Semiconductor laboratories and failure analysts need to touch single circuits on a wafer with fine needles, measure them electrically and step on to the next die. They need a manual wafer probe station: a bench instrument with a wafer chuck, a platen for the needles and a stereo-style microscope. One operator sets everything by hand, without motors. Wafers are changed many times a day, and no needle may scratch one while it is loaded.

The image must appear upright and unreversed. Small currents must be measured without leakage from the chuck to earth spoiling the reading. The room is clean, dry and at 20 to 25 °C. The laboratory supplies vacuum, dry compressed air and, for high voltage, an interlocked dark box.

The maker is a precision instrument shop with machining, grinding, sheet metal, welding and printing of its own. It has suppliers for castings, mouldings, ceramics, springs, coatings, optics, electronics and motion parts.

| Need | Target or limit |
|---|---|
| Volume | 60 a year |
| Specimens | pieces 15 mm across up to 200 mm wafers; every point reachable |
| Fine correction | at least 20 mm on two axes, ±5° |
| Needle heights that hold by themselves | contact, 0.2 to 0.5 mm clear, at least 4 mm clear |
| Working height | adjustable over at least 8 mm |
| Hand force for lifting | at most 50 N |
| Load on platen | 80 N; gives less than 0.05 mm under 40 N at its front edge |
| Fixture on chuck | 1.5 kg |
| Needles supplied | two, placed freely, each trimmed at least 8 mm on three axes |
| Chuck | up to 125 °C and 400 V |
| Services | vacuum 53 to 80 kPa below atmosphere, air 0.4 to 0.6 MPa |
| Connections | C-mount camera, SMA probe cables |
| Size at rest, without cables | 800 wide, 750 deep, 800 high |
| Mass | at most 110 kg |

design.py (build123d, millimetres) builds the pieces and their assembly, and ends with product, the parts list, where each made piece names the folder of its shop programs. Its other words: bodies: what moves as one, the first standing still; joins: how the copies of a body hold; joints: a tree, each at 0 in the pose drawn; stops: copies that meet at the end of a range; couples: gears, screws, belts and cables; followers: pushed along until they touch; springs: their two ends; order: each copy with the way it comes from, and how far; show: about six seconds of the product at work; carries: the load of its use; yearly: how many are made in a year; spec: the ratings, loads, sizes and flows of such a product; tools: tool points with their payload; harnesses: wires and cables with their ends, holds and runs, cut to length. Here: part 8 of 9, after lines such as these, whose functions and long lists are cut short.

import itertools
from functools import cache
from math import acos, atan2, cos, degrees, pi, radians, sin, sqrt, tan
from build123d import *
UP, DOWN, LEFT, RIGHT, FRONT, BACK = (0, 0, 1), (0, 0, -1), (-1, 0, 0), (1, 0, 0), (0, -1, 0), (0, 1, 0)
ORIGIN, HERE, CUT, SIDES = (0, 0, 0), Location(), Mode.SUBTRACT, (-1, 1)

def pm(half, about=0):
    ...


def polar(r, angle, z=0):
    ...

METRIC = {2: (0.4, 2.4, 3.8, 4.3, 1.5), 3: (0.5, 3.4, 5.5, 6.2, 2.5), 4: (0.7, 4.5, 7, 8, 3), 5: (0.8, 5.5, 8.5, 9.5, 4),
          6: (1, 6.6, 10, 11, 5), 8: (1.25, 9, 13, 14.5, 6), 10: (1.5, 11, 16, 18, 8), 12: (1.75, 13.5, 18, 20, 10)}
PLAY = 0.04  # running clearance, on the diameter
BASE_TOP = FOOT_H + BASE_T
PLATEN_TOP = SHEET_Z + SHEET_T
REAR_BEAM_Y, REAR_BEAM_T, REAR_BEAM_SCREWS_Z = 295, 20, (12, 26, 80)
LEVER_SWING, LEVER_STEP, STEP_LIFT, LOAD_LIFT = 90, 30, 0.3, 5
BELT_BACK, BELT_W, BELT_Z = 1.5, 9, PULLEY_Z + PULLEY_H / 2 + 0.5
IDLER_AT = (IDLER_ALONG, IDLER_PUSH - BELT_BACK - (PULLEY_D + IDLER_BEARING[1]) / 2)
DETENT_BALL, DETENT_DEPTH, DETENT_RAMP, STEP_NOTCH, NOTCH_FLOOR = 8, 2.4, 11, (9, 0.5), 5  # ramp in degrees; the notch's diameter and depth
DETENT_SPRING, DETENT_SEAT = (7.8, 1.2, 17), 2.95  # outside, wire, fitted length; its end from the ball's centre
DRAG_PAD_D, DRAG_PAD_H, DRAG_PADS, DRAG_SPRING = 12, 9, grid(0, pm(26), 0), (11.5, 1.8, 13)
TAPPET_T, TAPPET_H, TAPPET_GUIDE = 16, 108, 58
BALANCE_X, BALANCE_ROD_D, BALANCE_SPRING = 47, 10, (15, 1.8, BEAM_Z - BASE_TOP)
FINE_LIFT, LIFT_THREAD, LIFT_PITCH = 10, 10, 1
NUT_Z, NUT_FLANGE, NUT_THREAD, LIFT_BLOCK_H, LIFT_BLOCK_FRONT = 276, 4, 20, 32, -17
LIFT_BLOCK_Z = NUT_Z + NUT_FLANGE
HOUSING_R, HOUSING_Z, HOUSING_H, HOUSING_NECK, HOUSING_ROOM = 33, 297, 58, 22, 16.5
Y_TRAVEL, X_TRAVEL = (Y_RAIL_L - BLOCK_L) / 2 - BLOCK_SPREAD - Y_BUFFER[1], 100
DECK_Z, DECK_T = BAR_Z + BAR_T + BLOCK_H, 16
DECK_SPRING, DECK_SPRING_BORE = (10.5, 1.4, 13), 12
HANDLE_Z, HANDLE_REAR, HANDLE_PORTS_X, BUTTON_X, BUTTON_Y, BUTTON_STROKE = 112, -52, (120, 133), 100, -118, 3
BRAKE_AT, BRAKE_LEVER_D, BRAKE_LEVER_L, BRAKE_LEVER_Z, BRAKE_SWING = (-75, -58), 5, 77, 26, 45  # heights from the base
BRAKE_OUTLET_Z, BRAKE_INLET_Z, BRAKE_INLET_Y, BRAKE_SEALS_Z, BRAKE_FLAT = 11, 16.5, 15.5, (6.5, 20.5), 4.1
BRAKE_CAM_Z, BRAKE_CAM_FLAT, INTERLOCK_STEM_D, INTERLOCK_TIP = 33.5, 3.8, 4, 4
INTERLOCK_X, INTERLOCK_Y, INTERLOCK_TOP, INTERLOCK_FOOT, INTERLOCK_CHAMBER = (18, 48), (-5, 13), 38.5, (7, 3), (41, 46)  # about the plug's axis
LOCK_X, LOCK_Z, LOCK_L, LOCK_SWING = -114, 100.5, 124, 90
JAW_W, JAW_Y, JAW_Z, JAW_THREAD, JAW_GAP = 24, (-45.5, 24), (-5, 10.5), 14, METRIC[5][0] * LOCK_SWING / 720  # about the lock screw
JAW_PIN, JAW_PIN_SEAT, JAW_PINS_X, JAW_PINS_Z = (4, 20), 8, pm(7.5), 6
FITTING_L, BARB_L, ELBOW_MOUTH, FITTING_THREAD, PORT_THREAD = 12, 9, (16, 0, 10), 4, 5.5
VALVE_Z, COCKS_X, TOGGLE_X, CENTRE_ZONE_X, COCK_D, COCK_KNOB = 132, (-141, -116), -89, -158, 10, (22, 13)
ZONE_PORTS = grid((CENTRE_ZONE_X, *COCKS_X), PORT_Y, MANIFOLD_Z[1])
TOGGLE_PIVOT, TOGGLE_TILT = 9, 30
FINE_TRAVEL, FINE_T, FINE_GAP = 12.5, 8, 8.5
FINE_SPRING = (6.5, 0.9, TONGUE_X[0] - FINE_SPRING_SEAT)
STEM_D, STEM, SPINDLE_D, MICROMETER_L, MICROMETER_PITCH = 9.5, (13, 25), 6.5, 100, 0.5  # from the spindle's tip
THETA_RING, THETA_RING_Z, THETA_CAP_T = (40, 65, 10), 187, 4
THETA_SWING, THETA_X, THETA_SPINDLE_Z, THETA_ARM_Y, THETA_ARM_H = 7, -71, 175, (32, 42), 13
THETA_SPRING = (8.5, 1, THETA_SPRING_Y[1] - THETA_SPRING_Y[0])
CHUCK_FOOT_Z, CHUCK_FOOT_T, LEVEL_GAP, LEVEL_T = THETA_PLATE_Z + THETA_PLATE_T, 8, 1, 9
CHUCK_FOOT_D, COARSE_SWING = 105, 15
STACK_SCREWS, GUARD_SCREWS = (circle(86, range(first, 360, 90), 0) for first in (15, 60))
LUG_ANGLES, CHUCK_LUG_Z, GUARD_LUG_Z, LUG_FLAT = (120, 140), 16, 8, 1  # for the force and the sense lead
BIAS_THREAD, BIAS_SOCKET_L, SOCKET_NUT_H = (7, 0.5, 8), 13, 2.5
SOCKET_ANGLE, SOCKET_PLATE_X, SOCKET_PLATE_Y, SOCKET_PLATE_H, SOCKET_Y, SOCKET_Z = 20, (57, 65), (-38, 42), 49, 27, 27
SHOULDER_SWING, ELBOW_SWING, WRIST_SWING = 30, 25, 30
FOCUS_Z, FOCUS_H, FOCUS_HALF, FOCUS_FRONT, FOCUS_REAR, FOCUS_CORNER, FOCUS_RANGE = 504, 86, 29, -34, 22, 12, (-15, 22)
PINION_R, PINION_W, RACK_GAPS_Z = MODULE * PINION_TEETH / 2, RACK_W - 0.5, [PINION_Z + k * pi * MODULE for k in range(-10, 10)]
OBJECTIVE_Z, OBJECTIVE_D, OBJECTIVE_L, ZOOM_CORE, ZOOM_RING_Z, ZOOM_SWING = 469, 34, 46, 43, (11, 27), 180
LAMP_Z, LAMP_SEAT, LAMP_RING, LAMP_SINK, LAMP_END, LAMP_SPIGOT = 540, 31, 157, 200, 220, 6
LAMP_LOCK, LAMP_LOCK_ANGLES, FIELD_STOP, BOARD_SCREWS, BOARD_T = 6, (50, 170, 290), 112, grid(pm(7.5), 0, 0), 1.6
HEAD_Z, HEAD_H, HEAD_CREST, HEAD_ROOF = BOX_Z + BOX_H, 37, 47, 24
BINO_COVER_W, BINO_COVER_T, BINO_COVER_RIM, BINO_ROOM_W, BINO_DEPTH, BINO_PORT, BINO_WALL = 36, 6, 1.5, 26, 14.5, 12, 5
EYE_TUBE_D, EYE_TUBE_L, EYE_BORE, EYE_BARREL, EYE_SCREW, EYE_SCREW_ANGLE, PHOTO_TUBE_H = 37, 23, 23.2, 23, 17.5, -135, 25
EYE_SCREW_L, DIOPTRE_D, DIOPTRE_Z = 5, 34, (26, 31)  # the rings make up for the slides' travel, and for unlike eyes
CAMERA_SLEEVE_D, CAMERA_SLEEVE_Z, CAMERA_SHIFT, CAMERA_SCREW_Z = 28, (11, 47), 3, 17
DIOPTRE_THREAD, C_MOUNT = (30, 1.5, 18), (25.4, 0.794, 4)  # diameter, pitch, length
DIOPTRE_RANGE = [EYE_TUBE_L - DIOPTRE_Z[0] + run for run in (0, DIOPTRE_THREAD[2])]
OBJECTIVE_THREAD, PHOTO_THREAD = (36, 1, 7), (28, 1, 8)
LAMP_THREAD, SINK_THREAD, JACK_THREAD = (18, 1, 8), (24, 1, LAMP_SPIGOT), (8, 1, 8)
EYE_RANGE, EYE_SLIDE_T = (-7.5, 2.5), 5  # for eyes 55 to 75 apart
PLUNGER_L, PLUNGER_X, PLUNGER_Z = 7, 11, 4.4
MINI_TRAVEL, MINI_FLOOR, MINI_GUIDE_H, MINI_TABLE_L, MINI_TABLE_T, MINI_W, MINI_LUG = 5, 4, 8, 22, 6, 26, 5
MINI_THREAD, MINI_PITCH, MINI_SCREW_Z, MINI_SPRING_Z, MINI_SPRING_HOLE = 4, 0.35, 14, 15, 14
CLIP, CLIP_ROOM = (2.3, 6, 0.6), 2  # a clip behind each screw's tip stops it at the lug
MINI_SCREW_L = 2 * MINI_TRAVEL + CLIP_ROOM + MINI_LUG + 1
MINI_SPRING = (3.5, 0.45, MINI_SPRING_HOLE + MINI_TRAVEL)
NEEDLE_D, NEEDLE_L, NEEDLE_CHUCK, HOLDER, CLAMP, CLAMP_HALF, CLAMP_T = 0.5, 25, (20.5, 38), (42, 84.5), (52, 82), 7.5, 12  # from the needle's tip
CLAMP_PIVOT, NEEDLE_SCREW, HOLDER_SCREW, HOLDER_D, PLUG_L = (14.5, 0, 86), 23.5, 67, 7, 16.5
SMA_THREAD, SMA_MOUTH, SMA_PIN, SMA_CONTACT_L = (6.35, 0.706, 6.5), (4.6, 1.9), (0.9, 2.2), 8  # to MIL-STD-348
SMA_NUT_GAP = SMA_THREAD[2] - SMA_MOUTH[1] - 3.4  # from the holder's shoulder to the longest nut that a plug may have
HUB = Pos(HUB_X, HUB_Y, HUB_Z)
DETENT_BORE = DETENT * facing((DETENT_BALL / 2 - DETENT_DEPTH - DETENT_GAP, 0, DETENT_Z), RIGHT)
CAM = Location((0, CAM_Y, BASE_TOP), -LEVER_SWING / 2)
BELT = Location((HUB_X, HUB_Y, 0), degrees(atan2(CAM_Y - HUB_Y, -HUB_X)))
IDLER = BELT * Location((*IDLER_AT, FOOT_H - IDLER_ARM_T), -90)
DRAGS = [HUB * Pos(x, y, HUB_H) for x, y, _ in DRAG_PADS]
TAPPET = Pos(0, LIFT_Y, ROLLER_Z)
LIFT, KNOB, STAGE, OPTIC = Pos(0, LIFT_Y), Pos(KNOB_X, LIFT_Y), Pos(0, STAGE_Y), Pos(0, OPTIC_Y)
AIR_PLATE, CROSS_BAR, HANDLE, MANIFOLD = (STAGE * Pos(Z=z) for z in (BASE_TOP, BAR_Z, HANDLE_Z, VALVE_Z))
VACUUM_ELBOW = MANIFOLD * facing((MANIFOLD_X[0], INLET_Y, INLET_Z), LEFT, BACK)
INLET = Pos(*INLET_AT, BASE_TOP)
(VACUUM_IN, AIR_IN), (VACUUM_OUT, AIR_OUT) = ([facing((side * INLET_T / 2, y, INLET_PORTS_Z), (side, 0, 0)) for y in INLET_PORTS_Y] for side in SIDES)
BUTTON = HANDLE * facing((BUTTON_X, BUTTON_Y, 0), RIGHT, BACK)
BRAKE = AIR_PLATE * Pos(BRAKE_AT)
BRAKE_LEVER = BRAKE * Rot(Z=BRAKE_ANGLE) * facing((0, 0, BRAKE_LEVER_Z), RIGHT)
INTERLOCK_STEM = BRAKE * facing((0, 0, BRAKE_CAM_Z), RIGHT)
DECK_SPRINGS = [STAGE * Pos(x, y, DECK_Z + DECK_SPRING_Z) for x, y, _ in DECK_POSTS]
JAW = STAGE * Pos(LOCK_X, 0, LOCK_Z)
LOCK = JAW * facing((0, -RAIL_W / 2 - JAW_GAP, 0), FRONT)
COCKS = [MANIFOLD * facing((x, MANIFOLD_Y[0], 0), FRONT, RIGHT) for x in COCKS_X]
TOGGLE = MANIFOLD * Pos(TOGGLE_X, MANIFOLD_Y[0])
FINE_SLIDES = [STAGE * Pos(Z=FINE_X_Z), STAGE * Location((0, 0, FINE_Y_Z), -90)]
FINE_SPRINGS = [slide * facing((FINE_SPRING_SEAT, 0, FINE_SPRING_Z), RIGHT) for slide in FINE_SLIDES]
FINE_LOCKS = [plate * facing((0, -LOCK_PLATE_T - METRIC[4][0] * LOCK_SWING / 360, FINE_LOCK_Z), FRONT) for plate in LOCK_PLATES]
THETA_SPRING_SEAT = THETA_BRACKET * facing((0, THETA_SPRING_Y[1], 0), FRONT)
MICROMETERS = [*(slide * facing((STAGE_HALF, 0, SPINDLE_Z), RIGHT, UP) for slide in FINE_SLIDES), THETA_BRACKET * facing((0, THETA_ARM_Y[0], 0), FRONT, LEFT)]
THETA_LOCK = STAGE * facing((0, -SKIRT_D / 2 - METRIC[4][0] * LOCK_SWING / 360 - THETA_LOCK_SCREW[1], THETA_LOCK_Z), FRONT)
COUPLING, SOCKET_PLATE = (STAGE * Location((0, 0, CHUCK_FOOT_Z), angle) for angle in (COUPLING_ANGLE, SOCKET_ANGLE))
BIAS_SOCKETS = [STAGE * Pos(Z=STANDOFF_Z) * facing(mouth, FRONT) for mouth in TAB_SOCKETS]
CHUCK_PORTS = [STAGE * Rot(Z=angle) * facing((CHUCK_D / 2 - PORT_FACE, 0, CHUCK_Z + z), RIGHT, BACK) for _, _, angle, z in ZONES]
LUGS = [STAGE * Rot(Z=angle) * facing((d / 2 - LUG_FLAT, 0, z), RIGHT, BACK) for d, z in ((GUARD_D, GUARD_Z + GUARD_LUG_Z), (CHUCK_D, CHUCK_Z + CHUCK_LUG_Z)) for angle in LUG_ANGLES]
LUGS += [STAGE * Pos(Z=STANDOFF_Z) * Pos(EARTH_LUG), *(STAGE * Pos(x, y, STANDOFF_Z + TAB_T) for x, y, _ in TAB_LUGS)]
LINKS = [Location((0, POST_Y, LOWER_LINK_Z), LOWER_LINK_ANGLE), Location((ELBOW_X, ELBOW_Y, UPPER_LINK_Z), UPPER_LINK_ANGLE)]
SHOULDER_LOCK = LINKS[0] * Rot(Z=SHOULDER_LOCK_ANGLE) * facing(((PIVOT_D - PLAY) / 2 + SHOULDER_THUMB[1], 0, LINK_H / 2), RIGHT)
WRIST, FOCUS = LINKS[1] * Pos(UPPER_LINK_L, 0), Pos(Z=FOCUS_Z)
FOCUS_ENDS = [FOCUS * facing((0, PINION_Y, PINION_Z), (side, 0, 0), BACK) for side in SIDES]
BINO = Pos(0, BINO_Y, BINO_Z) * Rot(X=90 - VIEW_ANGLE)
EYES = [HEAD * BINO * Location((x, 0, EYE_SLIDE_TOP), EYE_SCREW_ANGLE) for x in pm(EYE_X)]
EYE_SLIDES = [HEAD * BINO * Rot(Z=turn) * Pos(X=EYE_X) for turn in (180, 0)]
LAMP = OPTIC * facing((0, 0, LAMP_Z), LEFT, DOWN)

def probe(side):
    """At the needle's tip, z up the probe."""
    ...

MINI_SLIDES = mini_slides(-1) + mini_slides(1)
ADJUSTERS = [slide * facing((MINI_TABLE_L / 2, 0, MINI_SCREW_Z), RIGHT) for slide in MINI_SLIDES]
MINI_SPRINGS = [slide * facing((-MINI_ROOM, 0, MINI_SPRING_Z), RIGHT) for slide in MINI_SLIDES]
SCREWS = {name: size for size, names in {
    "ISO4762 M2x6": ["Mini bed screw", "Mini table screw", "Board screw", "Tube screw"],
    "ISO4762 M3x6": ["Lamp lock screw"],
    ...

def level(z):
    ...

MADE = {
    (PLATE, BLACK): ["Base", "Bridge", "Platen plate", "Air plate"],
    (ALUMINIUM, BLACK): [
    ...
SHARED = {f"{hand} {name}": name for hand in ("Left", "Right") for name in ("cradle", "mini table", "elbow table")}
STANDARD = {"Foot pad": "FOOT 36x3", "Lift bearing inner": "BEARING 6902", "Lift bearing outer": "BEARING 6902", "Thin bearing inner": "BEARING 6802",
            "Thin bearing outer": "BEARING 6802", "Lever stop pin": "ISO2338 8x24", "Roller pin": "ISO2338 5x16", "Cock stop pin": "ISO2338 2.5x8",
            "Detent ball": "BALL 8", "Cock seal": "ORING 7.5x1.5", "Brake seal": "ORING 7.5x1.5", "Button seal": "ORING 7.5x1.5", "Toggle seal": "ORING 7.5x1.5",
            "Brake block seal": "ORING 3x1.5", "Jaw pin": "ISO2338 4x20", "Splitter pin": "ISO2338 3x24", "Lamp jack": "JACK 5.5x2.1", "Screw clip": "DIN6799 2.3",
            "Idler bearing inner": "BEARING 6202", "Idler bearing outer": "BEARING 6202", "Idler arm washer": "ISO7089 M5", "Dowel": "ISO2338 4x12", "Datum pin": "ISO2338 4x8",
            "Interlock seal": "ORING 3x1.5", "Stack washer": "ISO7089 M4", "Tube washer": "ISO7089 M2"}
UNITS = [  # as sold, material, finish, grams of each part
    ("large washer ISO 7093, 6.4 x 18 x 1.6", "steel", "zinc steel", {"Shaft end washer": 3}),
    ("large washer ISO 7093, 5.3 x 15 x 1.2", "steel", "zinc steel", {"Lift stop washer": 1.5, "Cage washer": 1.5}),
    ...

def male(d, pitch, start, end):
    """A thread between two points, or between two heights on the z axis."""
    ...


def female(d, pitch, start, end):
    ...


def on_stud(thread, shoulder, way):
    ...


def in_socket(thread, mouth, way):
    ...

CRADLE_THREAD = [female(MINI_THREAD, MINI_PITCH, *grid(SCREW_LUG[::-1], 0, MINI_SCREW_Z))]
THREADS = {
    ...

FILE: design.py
    "Heat sink": [on_stud(SINK_THREAD, 0, -1), in_socket(JACK_THREAD, LAMP_END - LAMP_SINK, -1)],
    "Lamp jack": [on_stud(JACK_THREAD, 0, -1)],
    "Head cover": [female(*PHOTO_THREAD[:2], HEAD_H, HEAD_ROOF)],
    "Photo tube": [on_stud(PHOTO_THREAD, 0, -1)],
    "Camera sleeve": [on_stud(C_MOUNT, CAMERA_SLEEVE_Z[1], 1)],
    "Port cap": [in_socket(C_MOUNT, 0, 1)],
    "Spring plunger": [male(3, 0.5, PLUNGER_L, 0.5)],
    "Eyepiece tube": [in_socket(DIOPTRE_THREAD, EYE_TUBE_L, -1)],
    "Dioptre ring": [on_stud(DIOPTRE_THREAD, DIOPTRE_Z[0], -1)],
    "Eyepiece screw": [male(3, 0.5, 0, -EYE_SCREW_L)],
    **dict.fromkeys(("Left cradle", "Right cradle"), CRADLE_THREAD),
    **dict.fromkeys(("Knob screw", "Thumbwheel", "Thimble screw", "Long thimble screw"), [male(MINI_THREAD, MINI_PITCH, MINI_SCREW_L, CLIP_ROOM)]),
    "Probe holder": [on_stud(SMA_THREAD, HOLDER[1], 1)],
    "Probe plug": [female(*SMA_THREAD[:2], SMA_NUT_GAP, SMA_THREAD[2])],
}
PIECES = {
    **{name: {"folder": SHARED.get(name, name).lower().replace(" ", "_"), "material": material, "finish": finish} for (material, finish), names in MADE.items() for name in names},
    **{name: {"bought": size} for name, size in STANDARD.items()},
    **{name: {"bought": size, "finish": "stainless steel"} for name, size in SCREWS.items()},
    **{name: {"bought": sold, "material": material, "finish": finish, "grams": grams} for sold, material, finish, parts in UNITS for name, grams in parts.items()},
}
for piece, threads in THREADS.items():
    PIECES[piece]["threads"] = threads
PIECES["Wafer"]["prop"] = True
PIECES["Jaw leaf"]["flexible"] = True


def copies(text):
    """'Foot 1-4, Base' names four feet and the base."""
    names = []
    for item in text.split(", "):
        piece, _, numbers = item.rpartition(" ") if item[-1].isdigit() else (item, "", "1")
        first, _, last = numbers.partition("-")
        names += [f"{piece}-{n}" for n in range(int(first), int(last or first) + 1)]
    return names


def put(text, way=None, travel=30, **words):
    names = [text] if text.startswith("@") else copies(text)
    return {"put": names, **({"from": list(way), "travel": travel} if way else {}), **words}


def group(name, way, travel, *steps):
    return [{"group": name, "steps": list(steps)}, put("@" + name, way, travel)]


def way_of(place, way=UP):
    return tuple((place * Pos(way)).position - place.position)


def point_of(place, point=ORIGIN):
    return list((place * Pos(point)).position)


def some(piece, count, k):
    """The k-th set of so many copies, counted from 0."""
    return f"{piece} {count * k + 1}-{count * (k + 1)}"


HANDS = {-1: "Left", 1: "Right"}
ADJUSTER_NAMES = ["Knob screw 1", "Thumbwheel 1", "Thumbwheel 2", "Long thimble screw 1", "Thimble screw 1", "Thimble screw 2"]
VIEW = way_of(BINO)


def fine_slide_steps(k, plate, lock_plate, lock_way):
    out, behind, side = (way_of(FINE_SLIDES[k], way) for way in (RIGHT, LEFT, BACK))
    return [put(f"{some('Fixed way', 2, k)}, {some('Moving way', 2, k)}", UP), put(some("Fixed way screw", 8, k), UP),
            put(plate, UP), put(some("Moving way screw", 8, k), UP), put(some("Preload screw", 3, k), side, 14), put(some("Anvil", 1, k), out),
            put(some("Micrometer bracket", 1, k), out), put(some("Micrometer bracket screw", 2, k), out, 40),
            put(f"Micrometer sleeve {k + 1}, Micrometer thimble {k + 1}", out), put(some("Stem set screw", 1, k), UP),
            put(some("Fine spring", 1, k), behind, 100), put(some("Fine spring plug", 1, k), behind),
            put(lock_plate, lock_way), put(some("Lock plate screw", 2, k), lock_way), put(some("Fine lock", 1, k), way_of(FINE_LOCKS[k]))]


def leg_steps(side):
    k, outward, inward = SIDES.index(side), (side, 0, 0), (-side, 0, 0)
    return [put(f"Beam leg {k + 1}", inward), put(some("Leg screw", 4, k), inward),
            *group(f"{HANDS[side]} leg guide", outward, 30, put(f"Guide pad {k + 1}"), put(f"Guide shim {k + 5}", inward),
                   put(f"Guide bed {k + 6}, Guide table {k + 6}", inward), put(some("Leg bed screw", 2, k), outward)),
            put(some("Leg table screw", 4, k), inward)]


def positioner_steps(side):
    hand, p = HANDS[side], SIDES.index(side)
    y, x, z = 3 * p, 3 * p + 1, 3 * p + 2
    outward, inward, (along, ahead, above, below) = (side, 0, 0), (-side, 0, 0), (way_of(probe(side), way) for way in (UP, DOWN, LEFT, RIGHT))

    def guide(k, way):
        return [put(some("Cradle screw", 2, k), way), put(f"Mini bed {k + 1}, Mini carriage {k + 1}", way), put(some("Mini bed screw", 2, k), way)]

    def adjuster(k):
        return [put(ADJUSTER_NAMES[k], way_of(ADJUSTERS[k])), put(f"Screw clip {k + 1}", way_of(MINI_SLIDES[k], BACK))]

    return group(f"{hand} positioner", UP, 60,
                 put(f"{hand} positioner base"), put(some("Magnet", 4, p), DOWN), put(f"{hand} cradle 1", UP), *guide(y, UP),
                 *group(f"{hand} Y table", UP, 30, put(f"{hand} mini table"), put(f"Mini spring {y + 1}", BACK)),
                 put(some("Mini table screw", 4, y), UP), *adjuster(y), put(f"{hand} cradle 2", UP), *guide(x, UP),
                 *group(f"{hand} X table", UP, 60,
                        put(f"{hand} elbow table"), put(f"Mini spring {x + 1}", inward, 45), put(f"Mini spring {z + 1}", DOWN),
                        *group(f"{hand} Z cradle", inward, 30, put(f"{hand} probe arm"), put(f"{hand} cradle 3", outward), *guide(z, outward)),
                        put(some("Mini table screw", 4, z), outward, 45), *adjuster(z)),
                 put(some("Mini table screw", 4, x), UP), *adjuster(x),
                 put(f"Probe clamp {p + 1}", FRONT), put(("Clamp knob", "Clamp screw")[p], FRONT),
                 *group(f"{hand} probe", along, 80, put(f"Probe holder {p + 1}"), put(f"Probe bead {p + 1}", along), put(f"Probe bush {p + 1}", ahead),
                        *group(f"{hand} probe core", ahead, 60, put(f"Needle chuck {p + 1}"), put(f"Needle screw {2 * p + 2}", below),
                               put(f"Probe conductor {p + 1}", along), put(f"Probe contact {p + 1}", along))),
                 put(f"Holder set screw {p + 1}", above), put(f"Needle {p + 1}", ahead), put(f"Needle screw {2 * p + 1}", above), put(f"Probe plug {p + 1}", along))


def pivot_steps(k, link):
    return [put(f"Pivot pin {k + 1}", UP), put(f"Arm stop pin {k + 1}", UP),
            *group(link, UP, 50, put(link), put(f"Pivot bush {2 * k + 1}", DOWN), put(f"Pivot bush {2 * k + 2}", UP)),
            put(f"Pivot disc spring {k + 1}", UP), put(f"Pivot cap {k + 1}", UP), put(f"Pivot screw {k + 1}", UP)]


def prism_steps(k):
    return group(f"prism {k + 1}", way_of(BINO, DOWN), 30, put(f"Prism carrier {k + 1}"), put(f"Eye prism {k + 1}", way_of(EYE_SLIDES[k], BACK)))


ORDER = [
    # Base, lever and cam
    put("Base"), put("Foot 1-4", DOWN), put("Foot pad 1-4", DOWN), put("Lever stop pin", DOWN), put("Hub stud", DOWN), put("Drag spring 1-2", DOWN), put("Drag pad 1-2", DOWN),
    *group("lever", DOWN, 50, put("Lever hub"), put("Lift bearing inner 1, Lift bearing outer 1", DOWN), put("Hub sleeve", UP), put("Lift bearing inner 2, Lift bearing outer 2", UP),
           put("Lever rod", LEFT, 40), put("Lever grip", LEFT)),
    put("Shaft end washer 1", DOWN), put("Shaft end screw 1", DOWN),
    *group("detent", way_of(DETENT_BORE), 15, put("Detent post"), put("Detent screw", way_of(DETENT_BORE)), *(put(name, way_of(DETENT_BORE, DOWN)) for name in ("Detent spring", "Detent ball"))),
    put("Detent post screw 1-2", DOWN, 60),
    put("Lift bearing inner 3, Lift bearing outer 3", UP), put("Cam spacer", UP), put("Cam sleeve", UP), put("Lift bearing inner 4, Lift bearing outer 4", UP),
    put("Retainer washer 1-2", UP), put("Retainer screw 1-2", UP),
    put("Lift cam", UP, 70), put("Cam pulley", DOWN, 50), put("Shaft end washer 2", DOWN), put("Shaft end screw 2", DOWN), put("Cam pulley set screw", way_of(CAM, RIGHT)),
    # Lift column
    put("Dowel 1-2", UP), put("Serrated washer 1", UP), put("Earth post", UP),
    *group("column", UP, 60, put("Column front"), put("Guide bed 5, Guide table 5", BACK), put("Tappet guide screw 1-2", FRONT),
           *group("tappet", BACK, 30, put("Tappet"), put("Cam roller inner, Cam roller", DOWN), put("Roller pin", BACK), put("Lift screw", UP)),
           put("Tappet screw 1-4", BACK), put("Column side 1-2", BACK), put("Column side screw 1-4", FRONT)),
    put("Column foot screw 1-7", DOWN, 40), put("Spring rod 1-2", UP), put("Balance spring 1-2", UP, 290), put("Column cover", BACK), put("Column cover screw 1-4", BACK),
    *group("lift block", UP, 70, put("Lift block"), put("Thin bearing inner 2, Thin bearing outer 2", DOWN, 60), put("Nut spacer", DOWN, 50), put("Nut sleeve", DOWN, 50),
           put("Thin bearing inner 1, Thin bearing outer 1", DOWN), put("Retainer washer 3-4", DOWN), put("Retainer screw 3-4", DOWN), put("Lift nut", DOWN, 60),
           put("Pulley spacer", UP), put("Small pulley 1", UP), put("Small pulley set screw 1", RIGHT)),
    put("Lift stop washer", UP), put("Lift stop screw", UP),
    # The belt can't pass over both flanges: it is hung on the cam's pulley, and the lever's pulley goes up into its loop
    put("Lever belt", in_place="wound"), put("Lever pulley", DOWN), put("Pulley screw 1-3", DOWN),
    *group("idler", way_of(IDLER, RIGHT), 30, put("Idler arm"), put("Idler stud", DOWN), put("Idler bearing inner, Idler bearing outer", DOWN), put("Shaft end washer 3", DOWN), put("Shaft end screw 3", DOWN)),
    put("Idler arm washer 1-2", DOWN), put("Idler arm screw 1-2", DOWN),
    # Coarse stage
    put("Datum pin 1-2", UP), put("Y rail 1-2", UP), put("Y rail screw 1-20", UP), put("Y block 1-3", FRONT, 270), put("Rail stop 1-4", UP), put("Rail stop screw 1-8", UP),
    put("Y buffer 1-2", UP),
    *group("air plate", UP, 30, put("Air plate"), put("Restrictor 1-4", DOWN), put("Air plug 1-2", RIGHT), put("Air plug 3", BACK),
           *group("brake", LEFT, 30, put("Brake block"), put("Brake block plug", BACK), put("Straight fitting 9", UP), put("Brake block seal", RIGHT),
                  *group("brake plug", DOWN, 45, put("Brake plug"), put("Brake seal 1-2", UP, 40)), put("Brake lever", way_of(BRAKE_LEVER))),
           put("Brake block screw 1-2", LEFT, 40),
           *group("interlock", UP, 30, put("Interlock valve, Interlock stem"), put("Straight fitting 1", RIGHT), put("Interlock seal", DOWN)), put("Interlock screw 1-2", UP)),
    *group("cross bar", UP, 40, put("Cross bar"), put("X stop pin 1-2", DOWN), put("X buffer 1-2", DOWN), put("Datum pin 3-4", UP)), put("Cross bar screw 1-12", UP),
    put("X rail", UP), put("X rail screw 1-12", UP), put("X block", RIGHT, 270),
    *group("deck", UP, 30, put("Deck"), put("Carriage leaf", DOWN), put("Leaf screw 1-4", DOWN)),
    put("Deck spring 1-4", UP), put("Deck post 1-4", UP), put("Deck screw 1-4", UP, 40),
    put("Cheek 1", UP, 60), put("Cheek screw 1-8", FRONT), put("Cheek 2", BACK), put("Cheek screw 9-16", BACK), put("Dowel 5-6", LEFT), put("Dowel 7-8", RIGHT),
    *group("handle", RIGHT, 30, put("Stage handle"), *group("button valve", LEFT, 50, put("Button valve, Button"), put("Button seal 1-3", RIGHT, 40)), put("Elbow fitting 1", BACK),
           put("Straight fitting 2", BACK)),
    put("Flange screw 3-4", RIGHT, 20),
    *group("manifold", LEFT, 180, put("Manifold"), put("Vacuum plug 1-2", UP), put("Vacuum plug 3", LEFT), put("Cock stop pin 1-2, Jaw pin 1-2", BACK),
           *(step for k in range(2) for step in group(f"cock {k + 1}", BACK, 45, put(some("Cock plug", 1, k)), put(some("Cock seal", 2, k), FRONT, 40))),
           put("Valve panel", FRONT), put("Panel screw 1-2", FRONT), put("Cock knob 1-2", FRONT), put("Cock knob set screw 1-2", DOWN),
           *group("toggle valve", FRONT, 40, put("Toggle valve, Toggle lever"), put("Toggle seal 1-3", BACK)),
           put("Straight fitting 3-5", UP), put("Elbow fitting 2", LEFT), put("Elbow fitting 3", BACK),
           *group("lock jaw", BACK, 30, put("Lock jaw"), put("Jaw leaf", FRONT), put("Jaw leaf screw 1-2", FRONT)), put("Jaw leaf screw 3-4", BACK),
           *group("lock screw", FRONT, 70, put("Lock screw"), put("Lock tip", BACK))),
    put("Flange screw 1-2", LEFT, 20),
    *group("inlet", UP, 30, put("Inlet block"), put("Air filter", LEFT), put("Air fitting, Straight fitting 6", LEFT), put("Straight fitting 7-8", RIGHT)), put("Inlet block screw 1-2", DOWN, 40),
    # Fine slides and theta table
    *fine_slide_steps(0, "Fine saddle", "Lock angle", UP), *fine_slide_steps(1, "Fine table", "Lock plate", LEFT), put("Theta base", UP), put("Theta base screw 1-4", UP, 40),
    put("Theta bracket", LEFT), put("Theta bracket screw 1-2", LEFT),
    *group("rotor", UP, 40, put("Theta rotor"), put("Theta bearing inner, Theta bearing outer", UP), put("Theta arm", DOWN), put("Theta arm screw 1-2", DOWN)),
    put("Theta cap", UP), put("Theta cap screw 1-3", UP), put("Theta spring", LEFT), put("Micrometer sleeve 3, Micrometer thimble 3", FRONT), put("Stem set screw 3", LEFT),
    put("Theta lock", FRONT),
    *group("theta plate", UP, 30, put("Theta plate"), put("Coupling block", UP), put("Coupling block screw 1-2", UP)), put("Theta plate screw 1-4", UP),
    # Chuck
    *group("chuck foot", UP, 60, put("Chuck foot"), put("Push seat 1-3", UP)),
    put("Chuck foot screw 1-3", UP), put("Coupling screw", way_of(COUPLING, RIGHT), 40),
    *group("levelling plate", UP, 60, put("Levelling plate"), put("Standoff 1-4", UP), put("Lower standoff screw 1-4", DOWN), put("Push screw 1-3", UP), put("Lug screw 5", UP),
           put("Socket bracket", UP, 40), put("Tab screw 1-2, Lug screw 6-7", UP), put("Bias socket 1-2", FRONT), put("Socket nut 1-2", BACK)),
    put("Pull spring 1-3", UP), put("Pull screw 1-3", UP), put("Base insulator", UP), put("Upper standoff screw 1-4", UP), put("Lead bush", UP),
    *group("chuck stack", UP, 40, put("Guard plate"), *group("shield", DOWN, 30, put("Shield insulator"), put("Shield foil", DOWN)), put("Heater", DOWN), put("Heater clamp", DOWN),
           put("Heater bush 1-6", DOWN), put("Heater screw 1-6", DOWN), put("Sleeve 1-4", DOWN, 40), put("Top insulator", UP),
           *group("chuck top", UP, 30, put("Chuck top"), *(put(f"Chuck fitting {k + 1}", way_of(port)) for k, port in enumerate(CHUCK_PORTS))),
           put("Stack washer 1-4", DOWN), put("Stack disc spring 1-4", DOWN), put("Stack screw 1-4", DOWN, 50), *(put(f"Lug screw {k + 1}", way_of(LUGS[k])) for k in range(4)),
           *group("sensor", DOWN, 60, put("Chuck sensor"), put("Sensor cap", UP, 40))),
    *(put(f"Guard screw {k + 1}", path=[[0, 0, -25], [x, y, 0]]) for k, (x, y, _) in enumerate(GUARD_SCREWS)),
    *group("socket plate", way_of(SOCKET_PLATE, RIGHT), 50, put("Socket plate"), *(put(name, way_of(SOCKET_PLATE, RIGHT)) for name in ("Sensor socket", "Heater socket"))),
    put("Socket plate screw 1-2", way_of(SOCKET_PLATE, RIGHT)), put("Cord clip 1-2", UP), put("Cord clip screw 1-2", UP),
    # Uprights and platen
    put("Front upright 1, Left rear upright", LEFT), put("Upright screw 1-5", LEFT), put("Front upright 2, Right rear upright", RIGHT), put("Upright screw 6-10", RIGHT),
    *group("platen frame", UP, 360, put("Rear beam"), put("Left beam", LEFT), put("Rear beam screw 1-3", LEFT), put("Right beam", RIGHT), put("Rear beam screw 4-6", RIGHT),
           put("Guide bed 1-2, Guide table 1-2", LEFT), put("Guide table screw 1-8", RIGHT), put("Guide bed 3-4, Guide table 3-4", RIGHT), put("Guide table screw 9-16", LEFT),
           *leg_steps(-1), *leg_steps(1)),
    put("Cage washer 1-2", UP), put("Cage screw 1-2", UP), put("Lift block screw 1-4", BACK, 40),
    put("Guide shim 1-4", UP, 120), put("Guide bed screw 1-4", LEFT), put("Guide bed screw 5-8", RIGHT),
    *(put(some("Guide pad screw", 2, k), path=[[-side * 60, 0, 0], [0, 120, 0]]) for k, side in enumerate(SIDES)),
    *group("knob drive", LEFT, 60, put("Knob housing"), put("Thin bearing inner 4, Thin bearing outer 4", DOWN, 60), put("Knob spacer", DOWN, 60), put("Knob sleeve", DOWN, 60),
           put("Thin bearing inner 3, Thin bearing outer 3", DOWN, 60), put("Retainer washer 5", DOWN, 60), put("Retainer screw 5", DOWN, 60),
           put("Knob shaft", UP, 50), put("Small pulley 2", DOWN, 60), put("Small pulley set screw 2", BACK, 40), put("Lift knob", UP), put("Lift knob set screw", BACK)),
    put("Housing screw 1-3", RIGHT), put("Knob belt", in_place="wound"), put("Housing shim", UP, 70), put("Housing cover", LEFT, 120), put("Housing cover screw 1-3", DOWN),
    put("Platen plate", UP, 80), put("Platen screw 1-8", UP), put("Platen sheet", UP, 70), put("Sheet screw 1-10", UP), put("Corner screw 1-2", DOWN), put("Serrated washer 2", DOWN),
    put("Bond screw", path=[[0, 0, -20], [0, 25, 0], [0, 0, 80]]),
    # Wafer and positioners
    put("Wafer", UP, 60), *positioner_steps(-1), *positioner_steps(1),
    # Bridge, arm and microscope
    put("Dowel 3-4", UP),
    *group("bridge", UP, 30, put("Post block"), put("Post", UP), put("Post screw 1-4", DOWN, 80), put("Bridge", DOWN), put("Post block screw 1-4", DOWN, 40)),
    put("Bridge screw 1-6", UP), *pivot_steps(0, "Lower link"), put("Shoulder lock", way_of(SHOULDER_LOCK)), *pivot_steps(1, "Upper link"),
    put("Wrist head", way_of(WRIST, RIGHT), 40), put("Tenon screw", way_of(WRIST, FRONT)),
    *group("focus block", DOWN, 30, put("Focus body"),
           *group("focus slide", UP, 100, put("Focus slide"), put("Rack", BACK), put("Rack screw 1-2", FRONT), put("Ring holder", FRONT), put("Ring screw 1-4", BACK)),
           put("Gib", UP, 100), put("Gib screw 1-3", RIGHT), put("Focus stop screw", FRONT), put("Pinion shaft", LEFT, 90),
           *(put(f"{name} {k + 1}", way, 40) for k, way in enumerate((LEFT, RIGHT)) for name in ("Focus bush", "Focus disc spring")),
           put("Focus knob", LEFT, 40), put("Tension knob", RIGHT, 40), put("Tension screw", RIGHT, 40),
           put("Focus knob set screw 1-2", BACK), *group("drop rod", DOWN, 150, put("Drop rod"), put("Wrist stop pin", UP)), put("Wrist lock", BACK)),
    put("Drop rod screw", UP),
    *group("microscope", UP, 120, put("Scope body"), put("Splitter pin 1-2", DOWN, 40), put("Lamp splitter", UP, 60), put("Tube lens", UP),
           put("Prism box", UP), put("Prism box screw 1-4", UP), put("Head prism", UP),
           put("Head cover", UP), put("Head screw 1-4", DOWN), put("Binocular housing", FRONT), put("Binocular screw 1-2", FRONT, 50), put("Eye splitter", VIEW),
           *group("binocular", VIEW, 30, put("Binocular cover"), *prism_steps(0), *prism_steps(1)), put("Binocular cover screw 1-4", VIEW),
           put("Eyepiece slide 1-2", VIEW), put("Carrier screw 1-4", VIEW), *(put(f"Spring plunger {k + 1}", way_of(slide, BACK), 10) for k, slide in enumerate(EYE_SLIDES)),
           put("Eyepiece tube 1-2", VIEW), put("Tube washer 1-8", VIEW), put("Tube screw 1-8", VIEW),
           put("Dioptre ring 1-2", VIEW), put("Eyepiece 1-2", VIEW), put("Eyepiece set screw 1-2", way_of(EYES[0], LEFT), 10),
           put("Eyepiece screw 1-2", way_of(EYES[0], RIGHT), 15), put("Photo tube", UP),
           *group("camera sleeve", UP, 30, put("Camera sleeve"), put("Reducing lens", UP)), put("Camera set screw", BACK), put("Port cap", UP), put("Objective, Zoom ring", DOWN),
           *group("illuminator", LEFT, 30, put("Illuminator tube"), put("Field lens", RIGHT)),
           put("Field stop", LEFT, 70), put("Field stop screw", way_of(LAMP, BACK)), put("Condenser lens", LEFT), put("Lamp house", LEFT),
           *(put(f"Lamp lock screw {k + 1}", way_of(LAMP, polar(1, angle))) for k, angle in enumerate(LAMP_LOCK_ANGLES)),
           *group("lamp", LEFT, 30, put("Heat sink"), put("Lamp jack", LEFT), put("Lamp board", RIGHT), put("Board screw 1-2", RIGHT))),
    put("Ring set screw", RIGHT),
]


def copies_in(steps, name=None):
    """The copies that these steps put, or only those of the group of that name."""
    found = []
    for step in steps:
        if "group" in step:
            found += copies_in(step["steps"], None if step["group"] == name else name)
        elif name is None:
            found += [copy for copy in step["put"] if copy[0] != "@"]
    return found


def parts(text, *groups, without=None):
    names = (copies(text) if text else []) + [copy for name in groups for copy in copies_in(ORDER, name)]
    return [name for name in names if not without or name not in copies(without)]


COCK_PARTS = [f"Cock plug {k + 1}, {some('Cock seal', 2, k)}, Cock knob {k + 1}, Cock knob set screw {k + 1}" for k in range(2)]
EYE_PARTS = [", ".join([some("Carrier screw", 2, k), some("Tube washer", 4, k), some("Tube screw", 4, k),
                        *(f"{piece} {k + 1}" for piece in ("Eyepiece slide", "Spring plunger", "Prism carrier", "Eye prism", "Eyepiece tube", "Eyepiece screw"))]) for k in range(2)]
DIOPTRE_PARTS = [f"Dioptre ring {k}, Eyepiece {k}, Eyepiece set screw {k}" for k in (1, 2)]
BRAKE_PARTS = "Brake plug, Brake seal 1-2, Brake lever"
BODIES = {
    "frame": copies("Base"),
    "lever": parts("Lever pulley, Pulley screw 1-3", "lever", without="Lift bearing inner 1-2, Hub sleeve"),
    "detent": copies("Detent ball"),
    "cam": copies("Lift cam, Cam pulley, Cam pulley set screw, Shaft end washer 2, Shaft end screw 2, Lift bearing inner 3-4, Cam sleeve"),
    "idler": copies("Idler bearing outer"),
    "tappet": copies("Tappet, Cam roller inner, Roller pin, Lift screw, Lift stop washer, Lift stop screw, Guide table 5, Tappet screw 1-4"),
    "roller": copies("Cam roller"),
    "platen": parts("Knob housing, Thin bearing outer 3-4, Knob spacer, Retainer washer 5, Retainer screw 5, Housing screw 1-3, Housing shim, Knob belt, Housing cover, "
                    "Housing cover screw 1-3, Platen plate, Platen screw 1-8, Platen sheet, Sheet screw 1-10, Corner screw 1-2, Serrated washer 2, Bond screw, Lift block, Thin bearing outer 1-2, "
                    "Nut spacer, Retainer washer 3-4, Retainer screw 3-4, Lift block screw 1-4, Left positioner base, Right positioner base, Magnet 1-8",
                    "platen frame", without="Guide bed 1-7, Guide pad 1-2, Guide shim 5-6, Leg bed screw 1-4"),
    "lift nut": copies("Lift nut, Thin bearing inner 1-2, Nut sleeve, Pulley spacer, Small pulley 1, Small pulley set screw 1"),
    "lift knob": copies("Knob shaft, Thin bearing inner 3-4, Knob sleeve, Small pulley 2, Small pulley set screw 2, Lift knob, Lift knob set screw"),
    "cross bar": parts("Y block 1-3, Cross bar screw 1-12, X rail, X rail screw 1-12", "cross bar"),
    "carriage": parts("X block, Deck spring 1-4, Deck post 1-4, Deck screw 1-4, Dowel 5-8, Cheek 1-2, Cheek screw 1-16, Flange screw 1-4, Fixed way 1-2, Fixed way screw 1-8, "
                      "Fine spring 1, Fine spring plug 1, Lock angle, Lock plate screw 1-2, Micrometer bracket 1, "
                      "Micrometer bracket screw 1-2, Micrometer sleeve 1, Stem set screw 1, Cord clip 1, Cord clip screw 1", "air plate", "deck", "handle", "manifold",
                      without=", ".join([BRAKE_PARTS, "Button, Toggle lever, Interlock stem, Lock jaw, Jaw leaf screw 1-2, Lock screw, Lock tip", *COCK_PARTS])),
    "brake": copies(BRAKE_PARTS),
    "interlock": copies("Interlock stem"),
    "lock jaw": copies("Lock jaw, Jaw leaf screw 1-2"),
    "x lock": copies("Lock screw, Lock tip"),
    "button": copies("Button"),
    "toggle": copies("Toggle lever"),
    "middle cock": copies(COCK_PARTS[0]),
    "outer cock": copies(COCK_PARTS[1]),
    "saddle": copies("Fine saddle, Moving way 1-2, Moving way screw 1-8, Preload screw 1-3, Anvil 1, Fixed way 3-4, Fixed way screw 9-16, Fine spring 2, Micrometer bracket 2, "
                     "Micrometer bracket screw 3-4, Micrometer sleeve 2, Stem set screw 2, Fine spring plug 2, Lock plate, Lock plate screw 3-4"),
    "table": copies("Fine table, Moving way 3-4, Moving way screw 9-16, Preload screw 4-6, Anvil 2, Theta base, Theta base screw 1-4, Theta bracket, Theta bracket screw 1-2, "
                    "Theta bearing inner, Theta cap, Theta cap screw 1-3, Theta spring, Micrometer sleeve 3, Stem set screw 3"),
    **{f"{name} micrometer": copies(f"Micrometer thimble {k + 1}") for k, name in enumerate(("x", "y", "theta"))},
    "theta lock": copies("Theta lock"),
    "fine x lock": copies("Fine lock 1"),
    "fine y lock": copies("Fine lock 2"),
    "rotor": parts("Theta plate screw 1-4, Chuck foot screw 1-3, Coupling screw", "rotor", "theta plate", without="Theta bearing inner"),
    "chuck": parts("Pull spring 1-3, Pull screw 1-3, Base insulator, Upper standoff screw 1-4, Lead bush, Guard screw 1-4, Socket plate screw 1-2, Wafer",
                   "chuck foot", "levelling plate", "chuck stack", "socket plate"),
    "lower link": parts("Shoulder lock, Pivot pin 2, Arm stop pin 2, Pivot disc spring 2, Pivot cap 2, Pivot screw 2", "Lower link"),
    "upper link": parts("Wrist head, Tenon screw, Drop rod screw", "Upper link", "drop rod"),
    "focus body": copies("Focus body, Gib, Gib screw 1-3, Focus bush 1-2, Wrist lock"),
    "focus knob": copies("Pinion shaft, Focus disc spring 1-2, Focus knob, Tension knob, Tension screw, Focus knob set screw 1-2"),
    "microscope": parts("Focus stop screw, Ring set screw", "focus slide", "microscope", without=", ".join(["Zoom ring", *EYE_PARTS, *DIOPTRE_PARTS])),
    "zoom": copies("Zoom ring"),
    "left eyepiece": copies(EYE_PARTS[0]),
    "right eyepiece": copies(EYE_PARTS[1]),
    "left dioptre": copies(DIOPTRE_PARTS[0]),
    "right dioptre": copies(DIOPTRE_PARTS[1]),
}


def joint(name, kind, on, moves, at, axis, span=None, **words):
    return {"name": name, "type": kind, "on": on, "moves": moves, "at": point_of(at), "axis": list(axis), **({"range": list(span)} if span else {}), **words}


def spring(copy, place, sizes, first, second):
    return {"copy": copy, "from": [first, point_of(place)], "to": [second, point_of(place, (0, 0, sizes[2]))]}


def stops(name, span, between):
    return [{"joint": name, "at": end, "between": copies(between)} for end in span]


LIFTED, RACK_RATIO = {"lever": LEVER_SWING}, radians(PINION_R)
FOCUS_TURN = [end / RACK_RATIO for end in FOCUS_RANGE]
RAISED = {"focus knob": FOCUS_TURN[1]}
MICROMETER_TURN = 360 / MICROMETER_PITCH
THETA_STROKE = [THETA_ARM_Y[0] - (THETA_ARM_Y[0] + THETA_X * sin(radians(angle))) / cos(radians(angle)) for angle in pm(THETA_SWING)]
JOINTS = [
    # "after" is the operator's rule to lift needles and objective first: there is no interlock
    # Shoulder lock, wrist lock and coupling screw are tight; the probes' swivels, the magnetic bases and the chuck's levelling stay as set
    joint("lever", "hinge", "frame", "lever", HUB, UP, (0, LEVER_SWING), holds_by=copies("Detent ball, Lever hub")),
    joint("detent", "slide", "frame", "detent", DETENT_BORE, way_of(DETENT_BORE), (0, DETENT_DEPTH)),
    joint("cam", "hinge", "frame", "cam", CAM, UP),
    joint("idler", "hinge", "frame", "idler", BELT * Pos(*IDLER_AT, BELT_Z), UP),
    joint("quick lift", "slide", "frame", "tappet", TAPPET * Pos(Z=TAPPET_GUIDE), UP, (0, LOAD_LIFT)),
    joint("roller", "hinge", "tappet", "roller", TAPPET, BACK),
    joint("fine lift", "slide", "tappet", "platen", LIFT * Pos(Z=NUT_Z), UP, (0, FINE_LIFT)),
    joint("lift nut", "hinge", "platen", "lift nut", LIFT * Pos(Z=LIFT_BLOCK_Z), UP),
    joint("lift knob", "hinge", "platen", "lift knob", KNOB * Pos(Z=HOUSING_Z + HOUSING_H), UP, (0, 360 * FINE_LIFT / LIFT_PITCH)),

    # At rest its weight and the deck springs hold the carriage on the base. The air lifts it 0.02, and its leaf bends so far
    joint("stage y", "slide", "frame", "cross bar", CROSS_BAR, BACK, pm(Y_TRAVEL), after=LIFTED),
    joint("stage x", "slide", "cross bar", "carriage", level(DECK_Z), RIGHT, pm(X_TRAVEL), after=LIFTED),
    joint("brake", "hinge", "carriage", "brake", BRAKE * Pos(Z=BRAKE_INLET_Z), UP, (-BRAKE_SWING, 0), holds_by=copies("Brake seal 1, Brake block")),
    joint("interlock", "slide", "carriage", "interlock", INTERLOCK_STEM * Pos(Z=INTERLOCK_X[0]), RIGHT, (0, (COCK_D - PLAY) / 2 - INTERLOCK_TIP)),
    # The locks end where their tips or heads touch, and are tightened a little further
    joint("lock jaw", "slide", "carriage", "lock jaw", JAW * Pos(0, JAW_Y[0], JAW_PINS_Z), BACK, pm(JAW_GAP)),
    joint("x lock", "screw", "lock jaw", "x lock", LOCK, BACK, (0, LOCK_SWING), pitch=METRIC[5][0], after={"lock jaw": -JAW_GAP}),
    joint("button", "slide", "carriage", "button", BUTTON, RIGHT, (0, BUTTON_STROKE)),
    joint("toggle", "hinge", "carriage", "toggle", TOGGLE * Pos(Y=-TOGGLE_PIVOT), LEFT, (0, 2 * TOGGLE_TILT), holds_by=copies("Toggle valve, Toggle lever")),
    *(joint(name, "hinge", "carriage", name, COCKS[k], FRONT, (0, 90), holds_by=copies(f"Cock seal {2 * k + 1}, Manifold")) for k, name in enumerate(("middle cock", "outer cock"))),
    joint("fine x", "slide", "carriage", "saddle", FINE_SLIDES[0], RIGHT, pm(FINE_TRAVEL)),
    joint("x micrometer", "screw", "carriage", "x micrometer", MICROMETERS[0], RIGHT, pm(FINE_TRAVEL * MICROMETER_TURN), pitch=MICROMETER_PITCH),
    joint("fine y", "slide", "saddle", "table", FINE_SLIDES[1], FRONT, pm(FINE_TRAVEL)),
    joint("y micrometer", "screw", "saddle", "y micrometer", MICROMETERS[1], FRONT, pm(FINE_TRAVEL * MICROMETER_TURN), pitch=MICROMETER_PITCH),
    *(joint(name, "screw", on, name, lock, way_of(lock, DOWN), (0, LOCK_SWING), pitch=METRIC[4][0])
      for name, on, lock in zip(("fine x lock", "fine y lock"), ("saddle", "table"), FINE_LOCKS)),
    joint("theta", "hinge", "table", "rotor", level(THETA_RING_Z), UP, pm(THETA_SWING)),
    joint("theta lock", "screw", "table", "theta lock", THETA_LOCK, BACK, (0, LOCK_SWING), pitch=METRIC[4][0]),
    joint("coarse theta", "hinge", "rotor", "chuck", level(CHUCK_FOOT_Z), UP, pm(COARSE_SWING), after=LIFTED, holds_by=copies("Coupling screw, Chuck foot")),
    joint("theta micrometer", "screw", "table", "theta micrometer", MICROMETERS[2], FRONT, [s * MICROMETER_TURN for s in THETA_STROKE], pitch=MICROMETER_PITCH),
    joint("shoulder", "hinge", "frame", "lower link", LINKS[0], UP, pm(SHOULDER_SWING), after=RAISED, holds_by=copies("Pivot disc spring 1, Pivot bush 2")),
    joint("elbow", "hinge", "lower link", "upper link", LINKS[1], UP, pm(ELBOW_SWING), after=RAISED, holds_by=copies("Pivot disc spring 2, Pivot bush 4")),
    joint("wrist", "hinge", "upper link", "focus body", FOCUS, UP, pm(WRIST_SWING), after=RAISED, holds_by=copies("Wrist lock, Drop rod")),
    joint("focus knob", "hinge", "focus body", "focus knob", FOCUS_ENDS[0], LEFT, FOCUS_TURN, holds_by=copies("Focus disc spring 1, Focus bush 1")),
    joint("focus", "slide", "focus body", "microscope", FOCUS * Pos(0, FOCUS_FRONT, FOCUS_H / 2), UP, FOCUS_RANGE),  # the gib's friction holds it too
    *(joint(name, "slide", "microscope", name, slide * Pos(Z=BINO_COVER_T), way_of(slide, RIGHT), EYE_RANGE, holds_by=copies(f"Spring plunger {k + 1}, Binocular cover"))
      for k, (name, slide) in enumerate(zip(("left eyepiece", "right eyepiece"), EYE_SLIDES))),
    *(joint(f"{hand} dioptre", "screw", f"{hand} eyepiece", f"{hand} dioptre", EYES[k] * Pos(Z=EYE_SCREW), VIEW, [360 * end / DIOPTRE_THREAD[1] for end in DIOPTRE_RANGE],
            pitch=DIOPTRE_THREAD[1], comes_out=True, holds_by=copies(f"Eyepiece screw {k + 1}, Dioptre ring {k + 1}")) for k, hand in enumerate(("left", "right"))),
    joint("zoom", "hinge", "microscope", "zoom", OPTIC * Pos(Z=OBJECTIVE_Z + sum(ZOOM_RING_Z) / 2), UP, (0, ZOOM_SWING), holds_by=copies("Zoom ring, Objective")),
]
STOPS = [
    *stops("lever", (0, LEVER_SWING), "Lever hub, Lever stop pin"),
    *stops("brake", (-BRAKE_SWING, 0), "Brake lever, Brake block"),
    *stops("stage y", [-Y_TRAVEL], "Y block 1, Y buffer 1"), *stops("stage y", [Y_TRAVEL], "Y block 2, Y buffer 2"),
    *stops("stage x", [-X_TRAVEL], "Air plate, X buffer 1"), *stops("stage x", [X_TRAVEL], "Air plate, X buffer 2"),
    *stops("middle cock", (0, 90), "Cock plug 1, Cock stop pin 1"), *stops("outer cock", (0, 90), "Cock plug 2, Cock stop pin 2"),
    *stops("shoulder", pm(SHOULDER_SWING), "Lower link, Arm stop pin 1"), *stops("elbow", pm(ELBOW_SWING), "Upper link, Arm stop pin 2"),
    *stops("wrist", pm(WRIST_SWING), "Focus body, Wrist stop pin"),
    *stops("coarse theta", pm(COARSE_SWING), "Chuck foot, Chuck foot screw 1"),
    *stops("left eyepiece", EYE_RANGE, "Prism carrier 1, Binocular cover"), *stops("right eyepiece", EYE_RANGE, "Prism carrier 2, Binocular cover"),
]
FOLLOWERS = [{"joint": name, "between": copies(between), "toward": toward} for name, between, toward in (
    ("detent", "Detent ball, Lever hub", -1), ("quick lift", "Cam roller, Lift cam", -1), ("interlock", "Interlock stem, Brake plug", -1),
    ("fine x", "Anvil 1, Micrometer thimble 1", 1), ("fine y", "Anvil 2, Micrometer thimble 2", 1), ("theta", "Theta arm, Micrometer thimble 3", 1))]
SPRINGS = [
    spring("Detent spring-1", DETENT_BORE * Pos(Z=DETENT_SEAT), DETENT_SPRING, "detent", "frame"),
    *(spring(f"Drag spring-{k + 1}", place * Pos(Z=DRAG_PAD_H), DRAG_SPRING, "frame", "frame") for k, place in enumerate(DRAGS)),
    *(spring(f"Balance spring-{k + 1}", Pos(x, REAR_BEAM_Y, BASE_TOP), BALANCE_SPRING, "frame", "platen") for k, x in enumerate(pm(BALANCE_X))),
    spring("Fine spring-1", FINE_SPRINGS[0], FINE_SPRING, "carriage", "saddle"), spring("Fine spring-2", FINE_SPRINGS[1], FINE_SPRING, "saddle", "table"),
    spring("Theta spring-1", THETA_SPRING_SEAT, THETA_SPRING, "table", "rotor"),
    *(spring(f"Deck spring-{k + 1}", place, DECK_SPRING, "carriage", "carriage") for k, place in enumerate(DECK_SPRINGS)),
]
for k, (hand, axis) in enumerate(itertools.product(HANDS.values(), "yxz")):
    name, below = f"{hand.lower()} probe {axis}", {"y": "platen", "x": f"{hand.lower()} probe y", "z": f"{hand.lower()} probe x"}[axis]
    cradle_body, table_body = (name, below) if axis == "z" else (below, name)  # on Z it is the cradle that moves
    table, way = f"{hand} {'mini' if axis == 'y' else 'elbow'} table", way_of(ADJUSTERS[k])
    BODIES[name], BODIES[name + " screw"] = [], copies(f"{ADJUSTER_NAMES[k]}, Screw clip {k + 1}")
    BODIES[cradle_body] += copies(f"{hand} cradle {k % 3 + 1}, {some('Cradle screw', 2, k)}, Mini bed {k + 1}, {some('Mini bed screw', 2, k)}, Mini spring {k + 1}")
    BODIES[table_body] += copies(f"Mini carriage {k + 1}, {some('Mini table screw', 4, k)}")
    probe_parts = [f"{piece} {k // 3 + 1}" for piece in ("Probe clamp", "Holder set screw", "Needle", "Probe plug")] + [f"Needle screw {k // 3 * 2 + 1}"]
    BODIES[name] += parts(", ".join([f"{hand} probe arm", ("Clamp knob", "Clamp screw")[k // 3], *probe_parts]), f"{hand} probe") if axis == "z" else copies(table)
    JOINTS += [joint(name, "slide", below, name, MINI_SLIDES[k], way, pm(MINI_TRAVEL)),
               joint(name + " screw", "screw", cradle_body, name + " screw", ADJUSTERS[k], way, pm(360 * MINI_TRAVEL / MINI_PITCH), pitch=MINI_PITCH, after=LIFTED)]
    FOLLOWERS.append({"joint": name, "between": copies(f"{table}, {ADJUSTER_NAMES[k]}")[::-1 if axis == "z" else 1], "toward": -1 if axis == "z" else 1})
    SPRINGS.append(spring(f"Mini spring-{k + 1}", MINI_SPRINGS[k], MINI_SPRING, cradle_body, table_body))


def wire_end(copy, by, place, at=ORIGIN, out=UP, **words):
    return {"on": copies(copy)[0], "by": by, "at": point_of(place, at), "out": list(way_of(place, out)), **words}


def open_end(at, out, **words):
    return {"by": "open", "at": list(at), "out": list(out), **words}


def line(name, kind, d, first, length, points, second, **words):
    """One hose or ready-made cable, led through these points."""
    return {"name": name, "ends": {"a": first, "b": second}, "runs": [["a", length, *map(list, points), "b"]], "cables": [{"kind": kind, "d": d, "from": "a", "to": "b"}], **words}


def hose_end(k, port):
    return wire_end(f"Straight fitting {k}", "fitting", port, (0, 0, FITTING_L))


def socket_end(y, z):
    """Solder cups behind the heater socket."""
    return wire_end("Heater socket", "solder", SOCKET_PLATE, (SOCKET_PLATE_X[0], SOCKET_Y + y, SOCKET_Z + z), LEFT, row=list(way_of(SOCKET_PLATE, BACK)), pitch=2.5)


def bias_lead(k, net, fork, along, lengths):
    """Triaxial from its socket to the chuck's rim, where core and inner screen part."""
    guard, top = (wire_end(f"Lug screw {n + 1}", "ring M3", LUGS[n], out=RIGHT, row=list(way_of(LUGS[n]))) for n in (k, k + len(LUG_ANGLES)))
    return {"name": f"{net.title()} lead", "after": "Guard screw-4",
            "ends": {"socket": wire_end(f"Bias socket {k + 1}", "solder", BIAS_SOCKETS[k], (0, 0, -BIAS_SOCKET_L), DOWN),
                     "fork": {"by": "strip", "at": list(fork), "along": list(along), "body": "chuck"}, "top": top, "guard": guard},
            "runs": [["socket", lengths[0], "fork"], ["fork", lengths[1], "top"], ["fork", lengths[2], "guard"]],
            "cables": [{"kind": "white PTFE triaxial coax", "d": 2.5, "from": "socket", "to": "fork", "cores": [[net, "1", "1", "white", 1], ["GUARD", "2", "2", "grey", 0.01]]}],
            "wires": [[net, "fork.1", "top.1", "AWG24 PTFE 600 V white", 1], ["GUARD", "fork.2", "guard.1", "AWG24 PTFE 600 V grey", 0.01]]}


def probe_end(side):
    k = SIDES.index(side) + 1
    return wire_end(f"Probe holder {k}", "SMA", probe(side), (0, 0, HOLDER[1] + PLUG_L), drawn=f"Probe plug-{k}")


# Supplies, all from units that stand apart:
#   vacuum, 0.8 bar below atmosphere: vacuum inlet hose, inlet block, vacuum supply hose, toggle valve, two cocks, three zone hoses, chuck top;
#     ahead of the toggle valve: brake hose, brake plug, pocket under the air plate
#   air, 6 bar: air fitting and filter on the inlet block, air supply hose, button valve, air link hose, interlock valve, four restrictors under the stage
#   heater, 48 V 10 A from a temperature controller, fused there at 12 A: heater cord, heater socket pins 1 and 2, thermal fuse, foil
#   the chuck top's Pt100, 1 mA from the same controller: screened sensor cord, sensor socket, screened sensor lead, four wires throughout
#   earth, from the instrument: earth post on the base, bond lead to the platen's sheet; from the controller: heater socket pin 5, levelling plate, shield foil, heater clamp
#   chuck bias, 1 A at most from the instrument: a triaxial socket and lead each for force and sense, core to the chuck top, inner screen to the guard plate,
#     outer screen on the socket's shell; 40 V in the open, 500 V in an interlocked dark box
#   probes: needle, needle chuck, conductor, SMA plug and one coaxial cable each to the instrument; the holder carries the screen on
#   lamp, 5 V 60 mA from a plug-in supply: lamp jack, lamp board
HOSE_D, BLACK_HOSE, EARTH_WIRE = 4, "black PU hose 4x2.5", "AWG16 PTFE green-yellow"
ZONE_HOSE_WAYS = [
    [(-162, -182, 192), (-176, -135, 205), (-178, -92, 222), (-160, -85, 262), (-138, -100, 302)],
    [(-145, -180, 194), (-162, -134, 207), (-170, -92, 222), (-156, -92, 260), (-138, -124, 302)],
    [(-124, -183, 196), (-155, -140, 214), (-168, -106, 228), (-156, -106, 270), (-140, -126, 314)],
]
BIAS_LEAD_WAYS = [("FORCE", (-92, -42, 292), (0.8, 0.4, 0.45), (80, 50, 45)), ("SENSE", (-122, -72, 300), (0, -0.5, 0.87), (42, 55, 55))]
SENSOR_CORES = [[net, str(pin), str(pin), colour, 0.001] for pin, (net, colour) in enumerate((("PT I+", "red"), ("PT U+", "brown"), ("PT U-", "blue"), ("PT I-", "white")), 1)]
HARNESSES = [
    line("Left probe cable", "grey coax", 5.5, probe_end(-1), 543, [(-100, -120, 441), (-203, -130, 433), (-303, -153, 397), (-382, -180, 336), (-444, -197, 248)],
         open_end((-474, -202, 196), (0.5, 0.1, 0.9), body="platen")),  # its end hangs free over the platen's edge and rises with it
    line("Right probe cable", "grey coax", 2.8, probe_end(1), 300, [(124, -114, 431), (170, -75, 420), (230, -20, 380)], open_end((290, 45, PLATEN_TOP + 2), (-0.7, -0.7, 0), body="platen")),
    *(line(f"{zone} zone hose", "white PTFE hose 4x2.5", HOSE_D, hose_end(k + 3, MANIFOLD * Pos(ZONE_PORTS[k])), length, ZONE_HOSE_WAYS[k],
           wire_end(f"Chuck fitting {k + 1}", "fitting", CHUCK_PORTS[k], (0, 0, BARB_L)), after="Guard screw-4")
      for k, (zone, length) in enumerate((("Centre", 262), ("Middle", 286), ("Outer", 280)))),
    line("Vacuum inlet hose", BLACK_HOSE, HOSE_D, hose_end(6, INLET * VACUUM_IN), 118, [(-295, 79, 96)], open_end((-354, 55, 85), (0.9, 0.4, 0.2))),
    line("Vacuum supply hose", BLACK_HOSE, HOSE_D, wire_end("Elbow fitting 2", "fitting", VACUUM_ELBOW, ELBOW_MOUTH, RIGHT), 450,
         [(-145, -80, 155), (-62, 10, 168), (-105, 86, 138)], hose_end(7, INLET * VACUUM_OUT)),
